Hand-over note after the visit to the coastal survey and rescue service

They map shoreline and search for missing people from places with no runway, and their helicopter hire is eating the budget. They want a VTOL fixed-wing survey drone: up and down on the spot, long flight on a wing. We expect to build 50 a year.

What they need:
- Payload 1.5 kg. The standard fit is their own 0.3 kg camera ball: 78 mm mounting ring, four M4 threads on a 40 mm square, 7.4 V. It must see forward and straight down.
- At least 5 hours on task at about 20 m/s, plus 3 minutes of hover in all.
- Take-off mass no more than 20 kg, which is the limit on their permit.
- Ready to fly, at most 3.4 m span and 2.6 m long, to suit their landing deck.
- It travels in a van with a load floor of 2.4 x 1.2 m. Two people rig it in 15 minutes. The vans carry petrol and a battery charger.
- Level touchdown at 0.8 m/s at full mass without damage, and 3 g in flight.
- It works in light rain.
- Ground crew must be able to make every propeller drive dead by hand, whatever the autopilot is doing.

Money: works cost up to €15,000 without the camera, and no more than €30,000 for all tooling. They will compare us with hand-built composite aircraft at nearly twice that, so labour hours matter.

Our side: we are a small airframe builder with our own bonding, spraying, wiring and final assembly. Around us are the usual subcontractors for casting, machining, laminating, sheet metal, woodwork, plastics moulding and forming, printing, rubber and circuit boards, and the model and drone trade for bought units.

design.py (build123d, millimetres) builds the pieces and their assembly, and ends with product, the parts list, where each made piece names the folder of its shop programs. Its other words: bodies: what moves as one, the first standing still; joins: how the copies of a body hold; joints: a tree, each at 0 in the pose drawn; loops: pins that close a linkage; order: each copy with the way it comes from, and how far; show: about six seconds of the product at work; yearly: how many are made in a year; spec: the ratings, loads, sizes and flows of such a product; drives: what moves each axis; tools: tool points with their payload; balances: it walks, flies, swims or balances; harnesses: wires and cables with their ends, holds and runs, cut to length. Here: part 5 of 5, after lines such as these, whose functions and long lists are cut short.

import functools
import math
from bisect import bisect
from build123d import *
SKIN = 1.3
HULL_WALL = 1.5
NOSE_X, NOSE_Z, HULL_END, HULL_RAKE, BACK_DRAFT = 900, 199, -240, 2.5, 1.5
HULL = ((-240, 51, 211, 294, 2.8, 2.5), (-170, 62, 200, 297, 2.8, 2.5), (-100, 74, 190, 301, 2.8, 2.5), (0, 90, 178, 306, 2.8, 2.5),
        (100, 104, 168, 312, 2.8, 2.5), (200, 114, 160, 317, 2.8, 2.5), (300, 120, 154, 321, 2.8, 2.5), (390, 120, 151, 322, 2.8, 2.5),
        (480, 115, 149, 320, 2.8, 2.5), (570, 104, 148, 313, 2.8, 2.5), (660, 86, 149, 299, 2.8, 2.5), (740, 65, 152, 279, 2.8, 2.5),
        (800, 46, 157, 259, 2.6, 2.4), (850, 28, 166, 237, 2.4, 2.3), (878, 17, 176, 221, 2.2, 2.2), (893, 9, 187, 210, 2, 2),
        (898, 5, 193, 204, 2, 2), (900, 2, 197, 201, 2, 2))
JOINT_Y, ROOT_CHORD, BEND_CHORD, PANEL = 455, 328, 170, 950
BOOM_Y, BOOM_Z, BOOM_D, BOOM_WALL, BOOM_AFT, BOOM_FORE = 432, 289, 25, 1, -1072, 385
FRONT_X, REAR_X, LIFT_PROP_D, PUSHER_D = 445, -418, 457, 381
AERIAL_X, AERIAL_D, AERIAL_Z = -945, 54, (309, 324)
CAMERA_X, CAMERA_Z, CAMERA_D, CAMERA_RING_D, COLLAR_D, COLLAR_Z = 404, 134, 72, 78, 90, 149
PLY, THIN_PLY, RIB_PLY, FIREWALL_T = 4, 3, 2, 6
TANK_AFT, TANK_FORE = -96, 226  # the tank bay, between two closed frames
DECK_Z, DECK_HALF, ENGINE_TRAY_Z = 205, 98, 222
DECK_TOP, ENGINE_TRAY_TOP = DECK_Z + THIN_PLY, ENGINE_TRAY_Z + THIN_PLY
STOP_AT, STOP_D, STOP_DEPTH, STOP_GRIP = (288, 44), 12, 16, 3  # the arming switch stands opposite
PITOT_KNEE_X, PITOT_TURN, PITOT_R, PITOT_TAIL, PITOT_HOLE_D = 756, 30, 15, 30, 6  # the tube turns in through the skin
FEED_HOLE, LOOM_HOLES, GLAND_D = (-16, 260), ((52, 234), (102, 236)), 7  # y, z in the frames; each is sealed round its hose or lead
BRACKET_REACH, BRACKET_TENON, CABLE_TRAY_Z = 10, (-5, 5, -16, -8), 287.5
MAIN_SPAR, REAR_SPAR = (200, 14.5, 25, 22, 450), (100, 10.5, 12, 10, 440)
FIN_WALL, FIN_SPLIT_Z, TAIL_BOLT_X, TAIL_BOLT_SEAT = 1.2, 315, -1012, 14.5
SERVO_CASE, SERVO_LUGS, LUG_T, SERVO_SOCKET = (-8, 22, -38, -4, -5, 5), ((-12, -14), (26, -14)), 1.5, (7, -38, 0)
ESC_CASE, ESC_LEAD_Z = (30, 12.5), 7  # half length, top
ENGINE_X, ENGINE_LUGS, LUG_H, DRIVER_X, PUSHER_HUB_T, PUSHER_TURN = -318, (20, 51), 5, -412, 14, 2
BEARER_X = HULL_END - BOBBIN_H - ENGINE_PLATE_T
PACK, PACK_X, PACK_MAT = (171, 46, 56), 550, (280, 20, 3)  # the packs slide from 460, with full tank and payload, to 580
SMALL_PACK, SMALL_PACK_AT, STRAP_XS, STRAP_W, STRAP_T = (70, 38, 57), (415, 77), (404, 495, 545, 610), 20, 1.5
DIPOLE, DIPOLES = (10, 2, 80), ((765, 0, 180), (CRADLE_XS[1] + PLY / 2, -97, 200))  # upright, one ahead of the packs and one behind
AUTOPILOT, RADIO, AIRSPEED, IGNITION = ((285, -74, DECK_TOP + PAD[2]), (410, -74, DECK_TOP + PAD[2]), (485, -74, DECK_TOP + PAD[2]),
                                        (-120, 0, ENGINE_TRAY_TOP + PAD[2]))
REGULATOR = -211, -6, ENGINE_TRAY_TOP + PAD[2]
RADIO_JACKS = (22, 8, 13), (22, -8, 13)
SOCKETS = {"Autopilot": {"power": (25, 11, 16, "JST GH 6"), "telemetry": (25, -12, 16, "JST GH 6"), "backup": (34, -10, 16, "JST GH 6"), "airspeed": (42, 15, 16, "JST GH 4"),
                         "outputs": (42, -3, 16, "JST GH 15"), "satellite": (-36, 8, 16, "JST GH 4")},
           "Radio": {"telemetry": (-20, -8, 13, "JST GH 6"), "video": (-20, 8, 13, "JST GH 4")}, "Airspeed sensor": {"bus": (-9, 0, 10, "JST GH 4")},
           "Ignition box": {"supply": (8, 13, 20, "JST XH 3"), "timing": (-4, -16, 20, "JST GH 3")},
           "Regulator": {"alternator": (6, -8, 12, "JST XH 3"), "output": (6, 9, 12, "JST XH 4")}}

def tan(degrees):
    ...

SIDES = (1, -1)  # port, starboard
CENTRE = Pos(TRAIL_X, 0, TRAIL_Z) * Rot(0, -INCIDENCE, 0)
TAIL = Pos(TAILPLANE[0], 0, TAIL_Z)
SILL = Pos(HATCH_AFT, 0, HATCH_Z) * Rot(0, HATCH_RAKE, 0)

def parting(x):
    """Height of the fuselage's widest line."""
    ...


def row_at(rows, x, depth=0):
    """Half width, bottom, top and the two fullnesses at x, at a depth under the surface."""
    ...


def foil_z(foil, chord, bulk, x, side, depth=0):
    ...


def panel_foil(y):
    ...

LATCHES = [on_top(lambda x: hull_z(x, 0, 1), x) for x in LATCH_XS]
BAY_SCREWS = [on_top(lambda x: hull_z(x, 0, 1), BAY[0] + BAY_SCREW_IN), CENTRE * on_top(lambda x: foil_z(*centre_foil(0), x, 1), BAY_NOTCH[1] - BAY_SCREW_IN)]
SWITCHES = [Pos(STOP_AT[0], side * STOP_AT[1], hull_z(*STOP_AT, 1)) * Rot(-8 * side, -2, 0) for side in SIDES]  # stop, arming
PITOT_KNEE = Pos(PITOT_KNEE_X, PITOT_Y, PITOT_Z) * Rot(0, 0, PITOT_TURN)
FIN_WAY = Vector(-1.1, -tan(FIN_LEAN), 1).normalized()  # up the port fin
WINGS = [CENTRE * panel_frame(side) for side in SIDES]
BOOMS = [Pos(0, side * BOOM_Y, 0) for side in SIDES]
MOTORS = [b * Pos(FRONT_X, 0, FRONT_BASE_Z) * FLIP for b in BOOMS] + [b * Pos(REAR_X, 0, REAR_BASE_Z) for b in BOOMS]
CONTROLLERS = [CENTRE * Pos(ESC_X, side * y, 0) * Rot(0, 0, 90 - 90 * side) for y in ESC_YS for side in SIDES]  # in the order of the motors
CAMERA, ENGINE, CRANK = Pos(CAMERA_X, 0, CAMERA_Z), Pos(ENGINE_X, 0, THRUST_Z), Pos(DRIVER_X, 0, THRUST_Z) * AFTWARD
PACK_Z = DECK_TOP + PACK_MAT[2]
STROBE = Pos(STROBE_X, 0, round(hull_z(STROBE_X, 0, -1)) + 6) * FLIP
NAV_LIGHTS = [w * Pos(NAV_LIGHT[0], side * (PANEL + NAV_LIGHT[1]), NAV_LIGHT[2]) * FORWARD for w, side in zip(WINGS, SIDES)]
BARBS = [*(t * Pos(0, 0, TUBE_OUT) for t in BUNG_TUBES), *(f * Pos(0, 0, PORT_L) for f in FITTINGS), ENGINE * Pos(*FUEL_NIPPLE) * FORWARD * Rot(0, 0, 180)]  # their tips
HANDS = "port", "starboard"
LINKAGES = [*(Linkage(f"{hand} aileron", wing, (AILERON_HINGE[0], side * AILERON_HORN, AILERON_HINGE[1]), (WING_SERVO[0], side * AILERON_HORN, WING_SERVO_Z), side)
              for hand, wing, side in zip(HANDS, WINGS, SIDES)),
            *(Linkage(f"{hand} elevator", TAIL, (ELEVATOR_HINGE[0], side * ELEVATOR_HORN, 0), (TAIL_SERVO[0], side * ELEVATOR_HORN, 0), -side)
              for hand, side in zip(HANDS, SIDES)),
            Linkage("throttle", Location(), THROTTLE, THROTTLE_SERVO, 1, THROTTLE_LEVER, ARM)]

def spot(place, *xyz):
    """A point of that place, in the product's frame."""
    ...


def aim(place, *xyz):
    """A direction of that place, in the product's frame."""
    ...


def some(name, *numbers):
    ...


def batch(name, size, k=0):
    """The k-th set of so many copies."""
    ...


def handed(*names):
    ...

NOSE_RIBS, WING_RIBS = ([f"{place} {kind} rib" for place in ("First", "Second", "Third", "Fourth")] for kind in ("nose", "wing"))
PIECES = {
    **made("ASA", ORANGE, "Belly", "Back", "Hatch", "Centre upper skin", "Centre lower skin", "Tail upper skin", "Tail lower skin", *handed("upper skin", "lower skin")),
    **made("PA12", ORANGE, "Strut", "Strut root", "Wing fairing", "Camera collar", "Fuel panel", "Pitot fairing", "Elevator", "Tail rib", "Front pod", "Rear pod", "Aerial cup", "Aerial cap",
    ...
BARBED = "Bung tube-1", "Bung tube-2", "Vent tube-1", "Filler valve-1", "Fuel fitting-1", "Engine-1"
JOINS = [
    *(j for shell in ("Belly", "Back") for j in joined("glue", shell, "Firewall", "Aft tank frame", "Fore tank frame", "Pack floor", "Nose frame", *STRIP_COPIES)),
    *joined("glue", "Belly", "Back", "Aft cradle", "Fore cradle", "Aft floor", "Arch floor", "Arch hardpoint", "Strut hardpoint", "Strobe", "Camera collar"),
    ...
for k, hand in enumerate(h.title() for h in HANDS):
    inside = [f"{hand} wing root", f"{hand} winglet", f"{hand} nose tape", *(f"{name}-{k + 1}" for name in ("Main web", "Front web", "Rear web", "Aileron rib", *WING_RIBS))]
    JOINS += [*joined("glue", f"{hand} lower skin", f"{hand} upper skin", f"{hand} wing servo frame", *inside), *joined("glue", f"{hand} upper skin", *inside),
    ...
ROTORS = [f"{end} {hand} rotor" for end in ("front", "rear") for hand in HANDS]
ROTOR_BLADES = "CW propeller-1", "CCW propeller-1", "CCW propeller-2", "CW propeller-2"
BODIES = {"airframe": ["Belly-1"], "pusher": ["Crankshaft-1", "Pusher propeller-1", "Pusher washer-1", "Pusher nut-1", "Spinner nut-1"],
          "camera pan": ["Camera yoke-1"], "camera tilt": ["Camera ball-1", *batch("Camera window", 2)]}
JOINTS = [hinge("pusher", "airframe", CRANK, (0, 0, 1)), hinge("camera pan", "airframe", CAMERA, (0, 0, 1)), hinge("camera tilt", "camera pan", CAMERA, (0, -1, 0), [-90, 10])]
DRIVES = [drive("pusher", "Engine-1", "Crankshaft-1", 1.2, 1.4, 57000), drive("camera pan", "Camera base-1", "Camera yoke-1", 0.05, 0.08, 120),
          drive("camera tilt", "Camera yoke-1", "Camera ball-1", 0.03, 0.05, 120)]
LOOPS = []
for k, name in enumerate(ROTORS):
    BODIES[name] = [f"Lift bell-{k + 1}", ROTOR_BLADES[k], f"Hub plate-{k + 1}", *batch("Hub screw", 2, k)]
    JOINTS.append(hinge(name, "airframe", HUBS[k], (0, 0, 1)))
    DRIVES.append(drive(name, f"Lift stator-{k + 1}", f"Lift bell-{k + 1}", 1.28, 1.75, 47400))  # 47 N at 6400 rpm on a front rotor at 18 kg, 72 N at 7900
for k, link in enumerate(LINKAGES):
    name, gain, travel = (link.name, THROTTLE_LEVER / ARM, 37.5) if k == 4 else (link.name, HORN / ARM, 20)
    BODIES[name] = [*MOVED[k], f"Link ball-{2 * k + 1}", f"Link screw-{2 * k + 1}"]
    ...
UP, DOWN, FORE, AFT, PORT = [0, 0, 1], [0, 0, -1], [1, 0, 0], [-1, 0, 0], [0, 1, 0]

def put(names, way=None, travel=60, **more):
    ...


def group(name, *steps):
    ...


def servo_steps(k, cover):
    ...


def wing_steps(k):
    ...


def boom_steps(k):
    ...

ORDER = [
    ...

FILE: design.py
    group("centre wing", put("Centre lower skin"), put("Cable tray", DOWN), put(batch("Tank pad", 2), DOWN), put([*handed("controller frame"), "Centre nose tape"], UP),
          put("@centre spars", UP), *(step for n in (1, 2) for step in (
              group(f"nose ribs {n}", put(f"Centre web-{n}"), put([f"{rib}-{n}" for rib in NOSE_RIBS], aim(CENTRE, 1, 0, 0))), put(f"@nose ribs {n}", aim(CENTRE, 0, 0, 1)))),
          put("Centre upper skin", UP), put("Wing fairing", FORE),
          put(batch("Motor controller", 4), aim(CENTRE, 0, 0, -1)), put(some("Tapping screw", *range(11, 19)), aim(CENTRE, 0, 0, -1), 30)),
    put("@centre wing", UP, 100), put(batch("Wing washer", 4), UP), put(batch("Wing bolt", 4), UP),
    *boom_steps(0), *boom_steps(1),
    *(group(f"{hand} elevator", put(f"Elevator-{n}"), put(f"Elevator tube-{n}", [0, 1, 0], 340), put(f"Horn-{n + 2}", DOWN, 30)) for n, hand in enumerate(HANDS, 1)),
    group("tail", put("Tail lower skin"), put(["Tail rib", *batch("Tail web", 2), *handed("tail servo frame")], UP), put(["Tail spar", "Tail nose spar"], [0, 1, 0], 680),
          put("Tail upper skin", UP),
          *(step for k, (hand, side) in enumerate(zip(HANDS, SIDES)) for step in (
              put(f"@{hand} elevator", [0, side, 0], 350), put(f"{hand.title()} fin", [0, side, 0]),
              put(f"{hand.title()} fin root", [-FIN_WAY.X, -side * FIN_WAY.Y, -FIN_WAY.Z], 40), *servo_steps(k + 2, f"{hand.title()} tail servo cover")))),
    put("@tail", AFT, 100),
    *(step for n, side in enumerate(SIDES, 1) for step in (put(f"Tail bolt-{n}", [0, side, 0]), put(f"Tail nut-{n}", [0, -side, 0], 20))),
    *wing_steps(0), put("@Port wing", [0, 1, 0], 170), *wing_steps(1), put("@Starboard wing", [0, -1, 0], 170), put(batch("Wing lock screw", 2), aim(CENTRE, 0, 0, 1), 40),
    put(handed("controller cover"), aim(CENTRE, 0, 0, -1), 30), put(some("Cover screw", *range(9, 21)), aim(CENTRE, 0, 0, -1), 20),
    group("cowl", put("Cowl"), put("Cowl shield", UP)), put("@cowl", AFT, 220), *(put(batch("Cowl screw", 2, k), [0, side, 0], 30) for k, side in enumerate(SIDES)),
    put("Pusher propeller", AFT), put("Pusher washer", AFT), put("Pusher nut", AFT), put("Spinner nut", AFT),
    put("Bay cover", UP), *(put(f"Cover screw-{k + 21}", aim(place, 0, 0, 1), 20) for k, place in enumerate(BAY_SCREWS)),
    *(put(names, aim(motor, 0, 0, 1), 40) for k, motor in enumerate(MOTORS) for names in (ROTOR_BLADES[k], f"Hub plate-{k + 1}", batch("Hub screw", 2, k))),
    put("Lift pack-1", UP, 160), put(["Lift pack-2", "Avionics pack"], UP, 160), put([*batch("Long strap", 2), "Short strap"], in_place="threaded"),
    group("hatch", put("Hatch"), put(["Aft hatch bow", "Fore hatch bow"], DOWN, 80), *(put(f"Screw retainer-{n}", aim(latch, 0, 0, -1)) for n, latch in enumerate(LATCHES, 1))),
    put("@hatch", aim(SILL, 0, 0, 1), 80), *(put(f"Hatch {name}-{n}", aim(latch, 0, 0, 1), 30) for n, latch in enumerate(LATCHES, 1) for name in ("washer", "screw")),
]


def flight(rotors, pusher, roll=0, pitch=0, throttle=0, pan=0, tilt=0):
    return {**{name: 360 * rotors * way for name, way in zip(ROTORS, (-1, 1, 1, -1))}, "pusher": 360 * pusher, "throttle": throttle,
            "port aileron": roll, "starboard aileron": -roll, "port elevator": pitch, "starboard elevator": pitch, "camera pan": pan, "camera tilt": tilt}


# ---- Wiring
# VLIFT, 29.6 V, 105 A in hover at 18 kg: two lift packs in parallel, each through its XT90 plug, a 70 A fuse and a pair of switching FETs on the power board.
#   LIFT1 to LIFT4, a 40 A time-lag fuse and an 80 A controller for each motor: 29 A in front and 24 A behind in hover, 52 A for seconds.
#   "supply" and "phases" harnesses of AWG12 silicone (38 A, 200 C), which run inside the wing, clear of the tank bay; signals in the side looms.
#   The autopilot reads the packs' volts and amps, and lands before they are flat.
# VBAT, 7.4 V, 3.3 A in cruise: avionics pack, signal board, six fuses. The pack alone lasts three hours.
#   CHARGE, 5 A: the engine's alternator keeps the pack full through the regulator; alternator lead, engine loom.
#   SERVO_P and SERVO_S, 3 A each: aileron and elevator servos; side loom, wing loom, boom lead, tail lead.
#   ENGINE, 3 A: throttle servo, and the ignition through Q1; engine loom. The timing sensor reports through the ignition unit as TACH.
#   Through the tank bay and both its frames the engine loom runs in a PVDF shrink sleeve, about 5 mm outside, with silicone between the wires at its ends.
#   The harness below is drawn without the sleeve, at 4.4 mm.
#   CAMERA, 2 A: gimbal with its two motors, encoders and slip ring; camera lead. LAMP, 1 A: navigation lights and strobe.
# +5V, 1.6 A, twice, from a 2 A converter on each board: autopilot, and through it radio, satellite receiver and airspeed sensor.
# The stop switch opens RUN, which cuts the ignition, and the FETs' gate supply, which cuts the lift packs off; neither needs the autopilot.
# The arming switch lies in series with it in the gate supply and reports as SAFE: the rotors are dead while the hatch is shut, the tank filled and the engine started.
LIFT_VOLTS, LIFT_AMPS, PHASE_AMPS, AVIONICS_VOLTS = 29.6, (29, 29, 24, 24), (28, 28, 25, 25), 7.4  # 1.1 N m takes 35 A, which is 28 A rms in each phase
ARMING_PINS = "ARM_FEED", "ARMED"
POWER_PINS, BACKUP_PINS = ("+5V", "+5V", "AMPS", "VOLTS", "GND", "GND"), ("+5V", "+5V", None, "VOLTS2", "GND", "GND")  # the Pixhawk power socket
ENGINE_PINS, CAMERA_PINS = ("ENGINE", "GND", "THROTTLE", "IGNITION", "GND", "TACH", "CHARGE", "GND", "CHARGE", "GND"), ("CAMERA", "GND", "CAM_TX", "CAM_RX")
STOP_PINS = "RUN", "RUN_OK", "SAFE", "GND"
OUTPUT_PINS = "FRONT_P", "REAR_P", "AIL_P", "ELEV_P", "FRONT_S", "REAR_S", "AIL_S", "ELEV_S", "THROTTLE", "TACH", "RUN", "SAFE", "CAM_TX", "CAM_RX", "GND"
RETURNS = "GND", "MINUS1", "MINUS2"
SUPPLIES = "+5V", "PLUS1", "PLUS2", "LIFT1", "LIFT2", "LIFT3", "LIFT4", "VBAT", "CHARGE", "SERVO_P", "SERVO_S", "ENGINE", "IGNITION", "CAMERA", "LAMP"
SERVO_WIRE, FINE_WIRE = "AWG22 PTFE", "AWG28 PTFE"

def side_pins(s):
    return f"FRONT_{s}", "GND", f"REAR_{s}", "GND", f"SERVO_{s}", "GND", f"AIL_{s}", f"SERVO_{s}", "GND", f"ELEV_{s}", "LAMP", "GND"


def wires(nets, a, b, size, amps=0.1, first_a=1, first_b=1):
    """Pin to pin from end a to end b; supplies are red, returns black."""
    return [[net, f"{a}.{first_a + k}", f"{b}.{first_b + k}", f"{size} {'black' if net in RETURNS else 'red' if net in SUPPLIES else 'white'}",
             amps if net in (*SUPPLIES, *RETURNS) else 0.02] for k, net in enumerate(nets) if net]


def end(copy, by, place, at, out, row=None, **more):
    return {"on": copy, "by": by, "at": spot(place, *at), "out": aim(place, *out), **({"row": aim(place, *row)} if row else {}), **more}


def header(board, ref, **more):
    return {"board": f"{board} board-1", "ref": ref, **more}


def socket_end(unit, place, name):
    x, y, z, kind = SOCKETS[unit][name]
    return end(f"{unit}-1", kind, Pos(*place), (x, y, z), UP, (0, 1, 0), keyed="labelled, and cut to reach its own socket")


def servo_end(k):
    return end(f"Servo case-{k + 1}", "JST PA 3", LINKAGES[k].case, SERVO_SOCKET, (0, -1, 0), FORE)


def taped(copy, place, at, along, **more):
    return {"by": "tape", "on": copy, "at": spot(place, *at), "along": aim(place, *along), **more}


def harness(name, after, ends, runs, holds=None, cover=None, **conductors):
    return {"name": name, "after": after, "ends": ends, "holds": holds or {}, "runs": [{"via": run, "cover": cover} if cover else run for run in runs], **conductors}


def lead(name, after, a, b, *way, **more):
    """A harness of one run from end a to end b."""
    return harness(name, after, {"a": a, "b": b}, [["a", *way, "b"]], **more)


def cable(kind, d, **more):
    return [{"kind": kind, "d": d, "from": "a", "to": "b", **more}]


HERE, SPANWISE, LANE = Location(), (0, 1, 0), ("fore", 101, "aft")


def in_tray(y, lift):
    """Two strips of tape in the centre wing's cable tray hold each bundle in its lane."""
    return {name: taped("Cable tray-1", HERE, (x, y, CABLE_TRAY_Z + 1.2 + lift), FORE) for name, x in (("fore", 170), ("aft", 70))}


def sealed(frame, x, hole, d):
    """A bead of silicone seals a frame's hole round a hose or lead of diameter d."""
    return {"by": "glue", "on": f"{frame}-1", "at": [x, hole[0], hole[1] - (GLAND_D - d) / 2 + 0.1], "along": FORE}


FIREWALL, AFT_WALL, FORE_WALL = ("Firewall", HULL_END + FIREWALL_T / 2), ("Aft tank frame", TANK_AFT - PLY / 2), ("Fore tank frame", TANK_FORE + PLY / 2)


def on_seam(strip, x, side, lift):
    aft, y, fore = (side * row_at(HULL, x + step, HULL_WALL + 1.1 + lift)[0] for step in (-0.5, 0, 0.5))
    return taped(f"{strip} seam strip-{SIDES.index(side) + 1}", HERE, (x, round(y, 1), round(parting(x), 1)), (1, fore - aft, 0))


def side_harnesses(k):
    hand, s, n, wing, boom = HANDS[k].title(), SIDES[k], k + 1, WINGS[k], BOOMS[k]
    nets, inboard, outboard = side_pins(hand[0]), (0, -s, 0), (0, s, 0)

    def inside(place, *points):
        return [spot(place, x, s * y, z) for x, y, z in points]

    def controller(m, by, x, way, after="Motor controller-1"):
        return end(f"Motor controller-{m + 1}", by, CONTROLLERS[m], (x, s * way[1] * ESC_CASE[0], ESC_LEAD_Z), (0, s * way[1], 0), FORE, after=after, keyed="labelled")

    def supply(m, name, lane, fore, aft):
        return lead(f"{hand} {name} supply", "@nose ribs 2", header("Power", f"J{m + 3}", keyed="all four are alike", after="@centre wing"), controller(m, "XT60", 2, inboard),
                    *fore, *LANE, *aft, holds=in_tray(s * lane, 4.7), wires=wires(("GND", f"LIFT{m + 1}"), "a", "b", "AWG12 silicone", LIFT_AMPS[m]))

    def phases(m, name, *way):
        return lead(f"{hand} {name} phases", f"@{hand} boom", controller(m, "MR60", 0, outboard, f"@{hand} boom"), end(f"Lift stator-{m + 1}", "lead", MOTORS[m], (-25, 0, 4), AFT, SPANWISE), *way,
                    wires=[[f"M{m + 1}{phase}", f"a.{pin}", f"b.{pin}", f"AWG12 silicone {colour}", PHASE_AMPS[m]] for pin, phase, colour in zip((1, 2, 3), "UVW", ("yellow", "red", "black"))])

    wing_plug, boom_plug, tail_plug = (140, s * JOINT_Y, 8.6), (123, s * 344, 3), (BOOM_AFT + 30, 0, BOOM_Z - 4)
    return [
        supply(k, "front", 17.3, [140, *inside(HERE, (244, 13, 290), (222, 17, 307))], [205, *inside(CENTRE, (190, 17, -6), (153, 30, 6), (150, 60, 9))]),
        supply(k + 2, "rear", 26.8, [140, *inside(HERE, (244, 25, 290), (222, 27, 307))],
               [318, *inside(CENTRE, (200, 26, -6), (174, 30, 3), (169, 50, 10), (178, 150, 13), (174 + 4 * s, 203 + 2 * s, 13), (152 + 4 * s, 241 + 4 * s, 8))]),
        phases(k, "front", 665, *inside(CENTRE, (146, 258, 17), (152, 330, 18), (158, 400, 12), (163, 427, 5)), *inside(boom, (20, 0, 287), (110, 0, 285), (385, 0, 286))),
        phases(k + 2, "rear", 605, *inside(CENTRE, (146, 400, 10), (141, 427, 4)),
               *inside(boom, (-55, 0, 285), (-105, 0, 283), (REAR_X - 20, 0, 285), (REAR_X - 42, 0, 291), (REAR_X - 52, 0, 306), (REAR_X - 42, 0, 321))),
        harness(f"{hand} side loom", "@nose ribs 2",
                {"board": header("Signal", f"J{n + 1}", after="@centre wing"), "front": controller(k, "JST GH 2", -10, inboard), "rear": controller(k + 2, "JST GH 2", -10, inboard),
                 "wing": end(f"{hand} saddle-1", "JST SM 5", CENTRE, wing_plug, inboard, FORE, mates=f"{hand} wing loom.root", after=f"@{hand} wing"),
                 "boom": end(f"{hand} controller frame-1", "JST SM 3", CENTRE, boom_plug, inboard, FORE, mates=f"{hand} boom lead.a", after=f"@{hand} boom")},
                [["board", 215, [272 - 3 * s, 58, 258 + 4 * s], [268 - 4 * s, 16 + 4 * s, 268], [252, 4 * s, 292], [228, 4 * s, 308], *LANE, 205, *inside(CENTRE, (160, 6, -6), (130, 26, 7), (126, 52, 10)),
                  "first", 120, "second", 76, "third", 170, *inside(CENTRE, (124, 335, 20.5), (132, 420, 18)), "wing"], ["first", 68 - 7 * s, "front"], ["second", 68 - 7 * s, "rear"], ["third", 46, "boom"]],
                {**in_tray(4 * s, 2.8), **{name: taped("Rear spar-1", CENTRE, (109, s * y, REAR_SPAR[1]), SPANWISE)
                                            for name, y in (("first", 100), ("third", 290))},
                 "second": {"at": spot(CENTRE, 110, s * 217, REAR_SPAR[1]), "along": list(SPANWISE)}},
                cover="braid", wires=[*wires(nets[:2], "board", "front", "AWG26 PTFE"), *wires(nets[2:4], "board", "rear", "AWG26 PTFE", 0.1, 3), *wires(nets[4:7], "board", "wing", SERVO_WIRE, 0.5, 5),
                       *wires(nets[7:10], "board", "boom", SERVO_WIRE, 0.5, 8), *wires(nets[10:], "board", "wing", "AWG26 PTFE", 0.1, 11, 4)]),
        harness(f"{hand} wing loom", f"@{hand} root",
                {"root": end(f"{hand} wing root-1", "JST SM 5", CENTRE, wing_plug, outboard, FORE, mates=f"{hand} side loom.wing", after=f"@{hand} wing"),
                 "servo": servo_end(k),
                 "light": end(f"Navigation light-{n}", "solder", NAV_LIGHTS[k], (0, 0, 0), DOWN, SPANWISE, pitch=2.5)},
                [["root", 115, "rib", 398, *inside(wing, (128, 160, 7), (114, 310, 7), (101, 455, 5)), "fork", 80, "servo"], ["fork", 385, *inside(wing, (76, 540, 6), (76, 620, 5), (90, 700, 6)), "tip", 165, *inside(wing, (95, 930, 5), (118, 958, 5)), "light"]],
                {name: taped(f"{hand} lower skin-1", wing, (x, s * y, round(foil_z(*panel_foil(y), x, -1, SKIN) + 1.8, 1)), SPANWISE)
                 for name, x, y in (("rib", 136, 90), ("fork", 100, 480), ("tip", 88, 850))},
                cover="twisted", wires=[*wires(nets[4:7], "root", "servo", SERVO_WIRE, 0.5), *wires(nets[10:], "root", "light", "AWG26 PTFE", 0.1, 4)]),
        lead(f"{hand} boom lead", f"@{hand} boom", end(f"{hand} controller frame-1", "JST SM 3", CENTRE, boom_plug, outboard, FORE, mates=f"{hand} side loom.boom"),
             end(f"{hand} boom-1", "JST SM 3", boom, tail_plug, FORE, SPANWISE, mates=f"{hand} tail lead.a"),
             1150, *inside(CENTRE, (118, 410, 10), (118, 427, 3)), *inside(boom, (-75, -7, 292), (REAR_X - 45, -8, 288), (TAIL_BOLT_X, 0, 283)),
             cover="twisted", wires=wires(nets[7:10], "a", "b", SERVO_WIRE, 0.5)),
        lead(f"{hand} tail lead", f"{hand} fin root-1", end(f"{hand} fin root-1", "JST SM 3", boom, tail_plug, AFT, SPANWISE, mates=f"{hand} boom lead.b", after="@tail", fitted_in_place=True),
             servo_end(k + 2), 540, *inside(boom, (BOOM_AFT - 4, 0, 290)),
             *inside(TAIL, (333, 428, -195), (320, 422.5, -182), (305, 417.5, -168), (215, 395, -106), (120, 368, -32), (104, 357, -13), (96, 335, -1), (94, 300, 0)),
             cover="twisted", wires=wires(nets[7:10], "a", "b", SERVO_WIRE, 0.5)),
        lead(f"{hand} pack lead", "Long strap-1", header("Power", f"J{n}", keyed="both are alike", amps=60, mm2=8.7),  # XT90 for AWG8: 90 A for minutes
             end(f"Lift pack-{n}", "lead", HERE, (PACK_X - PACK[0] / 2, s * PACK[1] / 2, PACK_Z + 46), AFT, SPANWISE),
             180, *inside(HERE, (380, 14, 290), (430, 22, 264)), wires=wires((f"MINUS{n}", f"PLUS{n}"), "a", "b", "AWG8 silicone", sum(LIFT_AMPS) / 2))]


def nipple(k):
    return end(BARBED[k], "fitting", BARBS[k], (0, 0, 0), UP)


def aerial_ends(k, way):
    """way: the side on which the coax leaves the radio."""
    return (end("Radio-1", "U.FL", Pos(*RADIO), RADIO_JACKS[k], UP, exit=way, keyed="both are alike"),
            end(f"Dipole-{k + 1}", "lead", Pos(*DIPOLES[k]), (-SIDES[k] * DIPOLE[0] / 2, 0, DIPOLE[2] / 2), (-SIDES[k], 0, 0)))


SATELLITE_PLUG, SATELLITE_WIRES = (123, 262, 3), wires(("+5V", "CAN_H", "CAN_L", "GND"), "a", "b", "AWG26 PTFE", 0.15)
FUEL_HOSE, COAX = cable("FKM petrol hose, 3 bore", 5), cable("coax RG178", 1.8, amps=0.1)
HARNESSES = [
    lead("Fuel feed", "@tank", nipple(0), nipple(5), 39, "frame", 146, [-165, -22, 268], "wall", 30,  # in one length through the engine bay
         holds={"frame": sealed(*AFT_WALL, FEED_HOLE, 5), "wall": sealed(*FIREWALL, FEED_HOLE, 5)}, cables=FUEL_HOSE),
    lead("Filler hose", "@tank", nipple(3), nipple(1), 69, [-80, 22, 251], cables=FUEL_HOSE),  # it ends in a clunk too, so that the tank can be pumped dry
    lead("Vent hose", "@tank", nipple(4), nipple(2), 70, [-80, 18, 266], cables=FUEL_HOSE),
    lead("Plug lead", "@engine", end("Ignition box-1", "lead", Pos(*IGNITION), (-18, 14, 24), (-0.78, 0, 0.62)), end("Engine-1", "screw", ENGINE, (30, 12, 86), DOWN),
         112, [-185, 2, 277], "wall", 95, [-276, 9, 300], cables=cable("screened ignition cable", 5, amps=0.1),
         holds={"wall": sealed(*FIREWALL, (0, 281), 5)}),
    lead("Timing lead", "@engine", socket_end("Ignition box", IGNITION, "timing"), end("Engine-1", "lead", ENGINE, (-48, 0, -13.1), DOWN, SPANWISE),
         100, [-135, -12, 258], [-150, 4, 245], [-170, 24, 234], "tray", 68, [-218, 19, 235], [-230, 14, 240], "plate", 127, [-300, 6, 231], [-350, 0, 228],
         holds={"tray": taped("Engine tray-1", HERE, (-192, 24, ENGINE_TRAY_TOP + 1.7), FORE), "plate": {"tie": "Engine plate-1", "at": [BEARER_X + 2, 11, 241.6], "along": FORE}},
         cables=cable("3x0.14 cable", 2.8, amps=0.02)),
    lead("Alternator lead", "@engine", {**socket_end("Regulator", REGULATOR, "alternator"), "fitted_in_place": True},
         end("Engine-1", "lead", ENGINE, (-56, -11.5, -11.5), FORE, (0, 0.7, -0.7)),
         98, [-220, -13, 254], [HULL_END, -12, 250], [-262, -15, 243], "bearer", 95, cover="twisted",
         holds={"bearer": {"tie": "Engine bearer-2", "at": [BEARER_X - 30, -ENGINE_LUGS[1] / 2, 241.3], "along": FORE}},
         wires=[[f"AC{n}", f"a.{n}", f"b.{n}", f"{SERVO_WIRE} yellow", 2] for n in (1, 2, 3)]),
    harness("Engine loom", "Regulator-1", {"board": header("Signal", "J4", after="@avionics", fitted_in_place=True), "ignition": socket_end("Ignition box", IGNITION, "supply"),
                                         "servo": servo_end(4), "regulator": socket_end("Regulator", REGULATOR, "output")},
            [["board", 90, [258, 76, 254], [244, 100, 240], "fore", 113, "side", 118, "flank", 105, [-60, 66, 234], "aft", 19, "fork", 80, [-120, 30, 270], "ignition"],
             ["fork", 175, [-134, 36, 262], [-130, 4, 277], [-140, -38, 268], [-163, -44, 251], "servo"], ["fork", 125, [-165, 38, 244], [-200, 22, 256], "regulator"]],
            {"fore": sealed(*FORE_WALL, LOOM_HOLES[1], 4.4), "side": on_seam("Tank", 117, 1, 2.3), "flank": on_seam("Tank", 2, 1, 2.3),
             "aft": sealed(*AFT_WALL, LOOM_HOLES[0], 4.4), "fork": {"at": [-116, 50, 235], "along": FORE}},
            wires=[*wires(ENGINE_PINS[:3], "board", "servo", SERVO_WIRE, 0.3), *wires(ENGINE_PINS[3:6], "board", "ignition", SERVO_WIRE, 0.4, 4),
                   *wires(ENGINE_PINS[6:], "board", "regulator", SERVO_WIRE, 2.3, 7)]),
    lead("Strobe lead", "Pack tray-1", header("Signal", "J6", after="@avionics"), end("Strobe-1", "lead", STROBE, (0, 0, 0), DOWN, SPANWISE),
         100, [247, 56, 236], [245, 60, 206], "wall", 50, [240, 8, 180],
         holds={"wall": taped("Fore tank frame-1", HERE, (TANK_FORE + PLY + 1.1, 32, 186), SPANWISE)}, cover="twisted", wires=wires(("LAMP", "GND"), "a", "b", "AWG26 PTFE", 0.2)),
    lead("Camera lead", "@camera", header("Signal", "J5"), end("Camera base-1", "lead", CAMERA * Rot(0, 0, 160), (CAMERA_RING_D / 2, 0, 46), FORE, SPANWISE),
         135, [360, 62, 244], [372, 42, 206], [366, 38, 188], [354, 26, 180], cover="braid", wires=wires(CAMERA_PINS, "a", "b", "AWG24 PTFE", 1.1)),
    lead("Video lead", "@camera", socket_end("Radio", RADIO, "video"), end("Camera base-1", "lead", CAMERA * Rot(0, 0, -160), (CAMERA_RING_D / 2, 0, 46), FORE, SPANWISE),
         125, [380, -56, 240], [372, -42, 206], [366, -38, 188], [354, -26, 180], cover="twisted", wires=wires(("TX+", "TX-", "RX+", "RX-"), "a", "b", FINE_WIRE)),
    lead("Autopilot supply", "Board screw-1", header("Power", "J7"), socket_end("Autopilot", AUTOPILOT, "power"), 95, [292, -14, 246], [308, -52, 248], cover="twisted",
         wires=wires(POWER_PINS, "a", "b", "AWG26 PTFE", 0.8)),
    lead("Autopilot backup", "Board screw-1", header("Signal", "J8"), socket_end("Autopilot", AUTOPILOT, "backup"), 180, [284, 40, 250], [310, -30, 258], [319, -72, 250], cover="twisted",
         wires=wires(BACKUP_PINS, "a", "b", "AWG26 PTFE", 0.8)),
    lead("Autopilot outputs", "Board screw-1", header("Signal", "J7"), socket_end("Autopilot", AUTOPILOT, "outputs"), 160, [306, 30, 252], [326, -55, 254], cover="braid",
         wires=wires(OUTPUT_PINS, "a", "b", FINE_WIRE)),
    lead("Telemetry lead", "Board screw-1", socket_end("Autopilot", AUTOPILOT, "telemetry"), socket_end("Radio", RADIO, "telemetry"), 110, [320, -90, 247], [378, -88, 245], cover="twisted",
         wires=wires(("+5V", "TX", "RX", "CTS", "RTS", "GND"), "a", "b", FINE_WIRE, 0.8)),
    lead("Airspeed lead", "Board screw-1", socket_end("Autopilot", AUTOPILOT, "airspeed"), socket_end("Airspeed sensor", AIRSPEED, "bus"), 100, [345, -64, 244], "radio", 80, [464, -74, 238],
         holds={"radio": taped("Radio-1", Pos(*RADIO), (0, 0, 14.1), FORE)}, cover="twisted", wires=wires(("+5V", "SCL", "SDA", "GND"), "a", "b", FINE_WIRE)),
    harness("Stop loom", "@avionics", {"signal": header("Signal", "J9"), "power": header("Power", "J8"),
                                       **{name: end(f"{name.title()} switch-1", "lead", place, (0, 0, -STOP_DEPTH), DOWN, SPANWISE) for name, place in zip(("stop", "arming"), SWITCHES)}},
            [["signal", 65, [310, 72, 258], "port", 34, "stop"], ["port", 55, "starboard", 65, "arming"], ["starboard", 70, [318, -8, 255], "power"]],
            {name: {"at": [298, y, 276], "along": list(SPANWISE)} for name, y in (("port", 56), ("starboard", 6))}, cover="twisted",
            wires=[*wires(STOP_PINS[:2], "signal", "stop", FINE_WIRE), *wires(STOP_PINS[2:], "signal", "arming", FINE_WIRE, 0.1, 3),
                   *wires(ARMING_PINS[:1], "power", "stop", FINE_WIRE, 0.1, 1, 3), *wires(["ARM_LINK"], "stop", "arming", FINE_WIRE, 0.1, 4, 3),
                   *wires(ARMING_PINS[1:], "power", "arming", FINE_WIRE, 0.1, 2, 4)]),
    lead("Pitot hose", "@avionics", end("Airspeed sensor-1", "fitting", Pos(*AIRSPEED), (21, 0, 5), FORE),
         end("Pitot tube-1", "fitting", PITOT_KNEE, (-PITOT_R * tan(PITOT_TURN / 2) - PITOT_TAIL, 0, 0), AFT), 80, "side", 150, [660, -53, 211], "across", 68, [700, 30, 211],
         holds={"side": taped("Pack tray-1", HERE, (580, -53, DECK_TOP + 2.4), FORE), "across": taped("Pack tray-1", HERE, (686, 0, DECK_TOP + 2.4), SPANWISE)},
         cables=cable("silicone hose, 3 bore", 4.5)),
    lead("Nose aerial lead", "Radio-1", *aerial_ends(0, FORE), 170, [480, -58, 216], "side", 195, [670, -58, 210], [720, -16, 220],
         holds={"side": taped("Pack tray-1", HERE, (595, -58, DECK_TOP + 1), FORE)}, cables=COAX),
    lead("Aft aerial lead", "Radio-1", *aerial_ends(1, [0, -1, 0]), 110, [415, -110, 224], "side", 125, "wall", 65,
         holds={"side": on_seam("Deck", 345, -1, 1), "wall": sealed(*FORE_WALL, (-LOOM_HOLES[1][0], LOOM_HOLES[1][1]), 1.8)}, cables=COAX),
    lead("Avionics pack lead", "Long strap-1", header("Signal", "J1"), end("Avionics pack-1", "lead", Pos(*SMALL_PACK_AT, DECK_TOP), (-24, 0, SMALL_PACK[2]), UP, SPANWISE),
         110, [350, 54, 275], [378, 68, 288], wires=wires(("GND", "VBAT"), "a", "b", "AWG18 silicone", 4.5)),
    *side_harnesses(0), *side_harnesses(1),
    lead("Satellite lead", "@nose ribs 2", {**socket_end("Autopilot", AUTOPILOT, "satellite"), "after": "@centre wing"},
         end("Port controller frame-1", "JST SM 4", CENTRE, SATELLITE_PLUG, (0, -1, 0), FORE, mates="Satellite boom lead.a", after="@Port boom"),
         210, [258, -50, 256], [262, -6, 276], [254, 9, 294], [228, 10, 309], *LANE, 350, *(spot(CENTRE, *p) for p in ((170, 10, -7), (139, 28, 7), (134, 55, 11), (116, 110, 16), (120, 200, 14))),
         holds=in_tray(10, 1.4), cover="twisted", wires=SATELLITE_WIRES),
    lead("Satellite boom lead", "@Port boom", end("Port controller frame-1", "JST SM 4", CENTRE, SATELLITE_PLUG, SPANWISE, FORE, mates="Satellite lead.b"),
         end("Satellite receiver-1", "JST GH 4", BOOMS[0], (AERIAL_X - 4, 0, AERIAL_Z[0]), DOWN, SPANWISE),
         1130, *(spot(CENTRE, *p) for p in ((119, 296, 14), (113, 340, 18), (123, 410, 12), (123, 434, 5))),
         *(spot(BOOMS[0], *p) for p in ((-75, 7, 292), (REAR_X - 45, 8, 288), (AERIAL_X + 20, 2, 290))), cover="twisted", wires=SATELLITE_WIRES),
]

product = {
    "name": "VTOL fixed-wing survey drone",
    "yearly": 50,
    "pieces": PIECES,
    "bodies": BODIES,
    "joins": JOINS,
    "joints": JOINTS,
    "loops": LOOPS,
    "drives": DRIVES,
    "tools": [{"on": "Pack tray-1", "at": [CAMERA_X, 0, DECK_Z], "payload_kg": 1.5}],
    "balances": True,
    "harnesses": HARNESSES,
    "order": ORDER,
    "show": [{"move": flight(3, 1, throttle=-30, tilt=-20), "seconds": 1.5, "steady": True},
             {"move": flight(5.25, 4, pitch=18, throttle=35, tilt=-45), "seconds": 1.5, "steady": True},
             {"move": flight(5.25, 8, roll=20, pitch=-12, throttle=15, pan=100, tilt=-85), "seconds": 1.5, "steady": True},
             {"move": flight(5.25, 12, roll=-20, pitch=8, throttle=15, pan=-60, tilt=-30), "seconds": 1.5, "steady": True}],
    "spec": {"size": [2300, 3000, 525], "grams": 14500, "volts": LIFT_VOLTS,
             "flows": [{"of": "petrol", "bar": 0, "in": spot(BARBS[1], 0, 0, -1), "out": spot(BARBS[0], 0, 0, -1), "bore": 1.5}]},
}
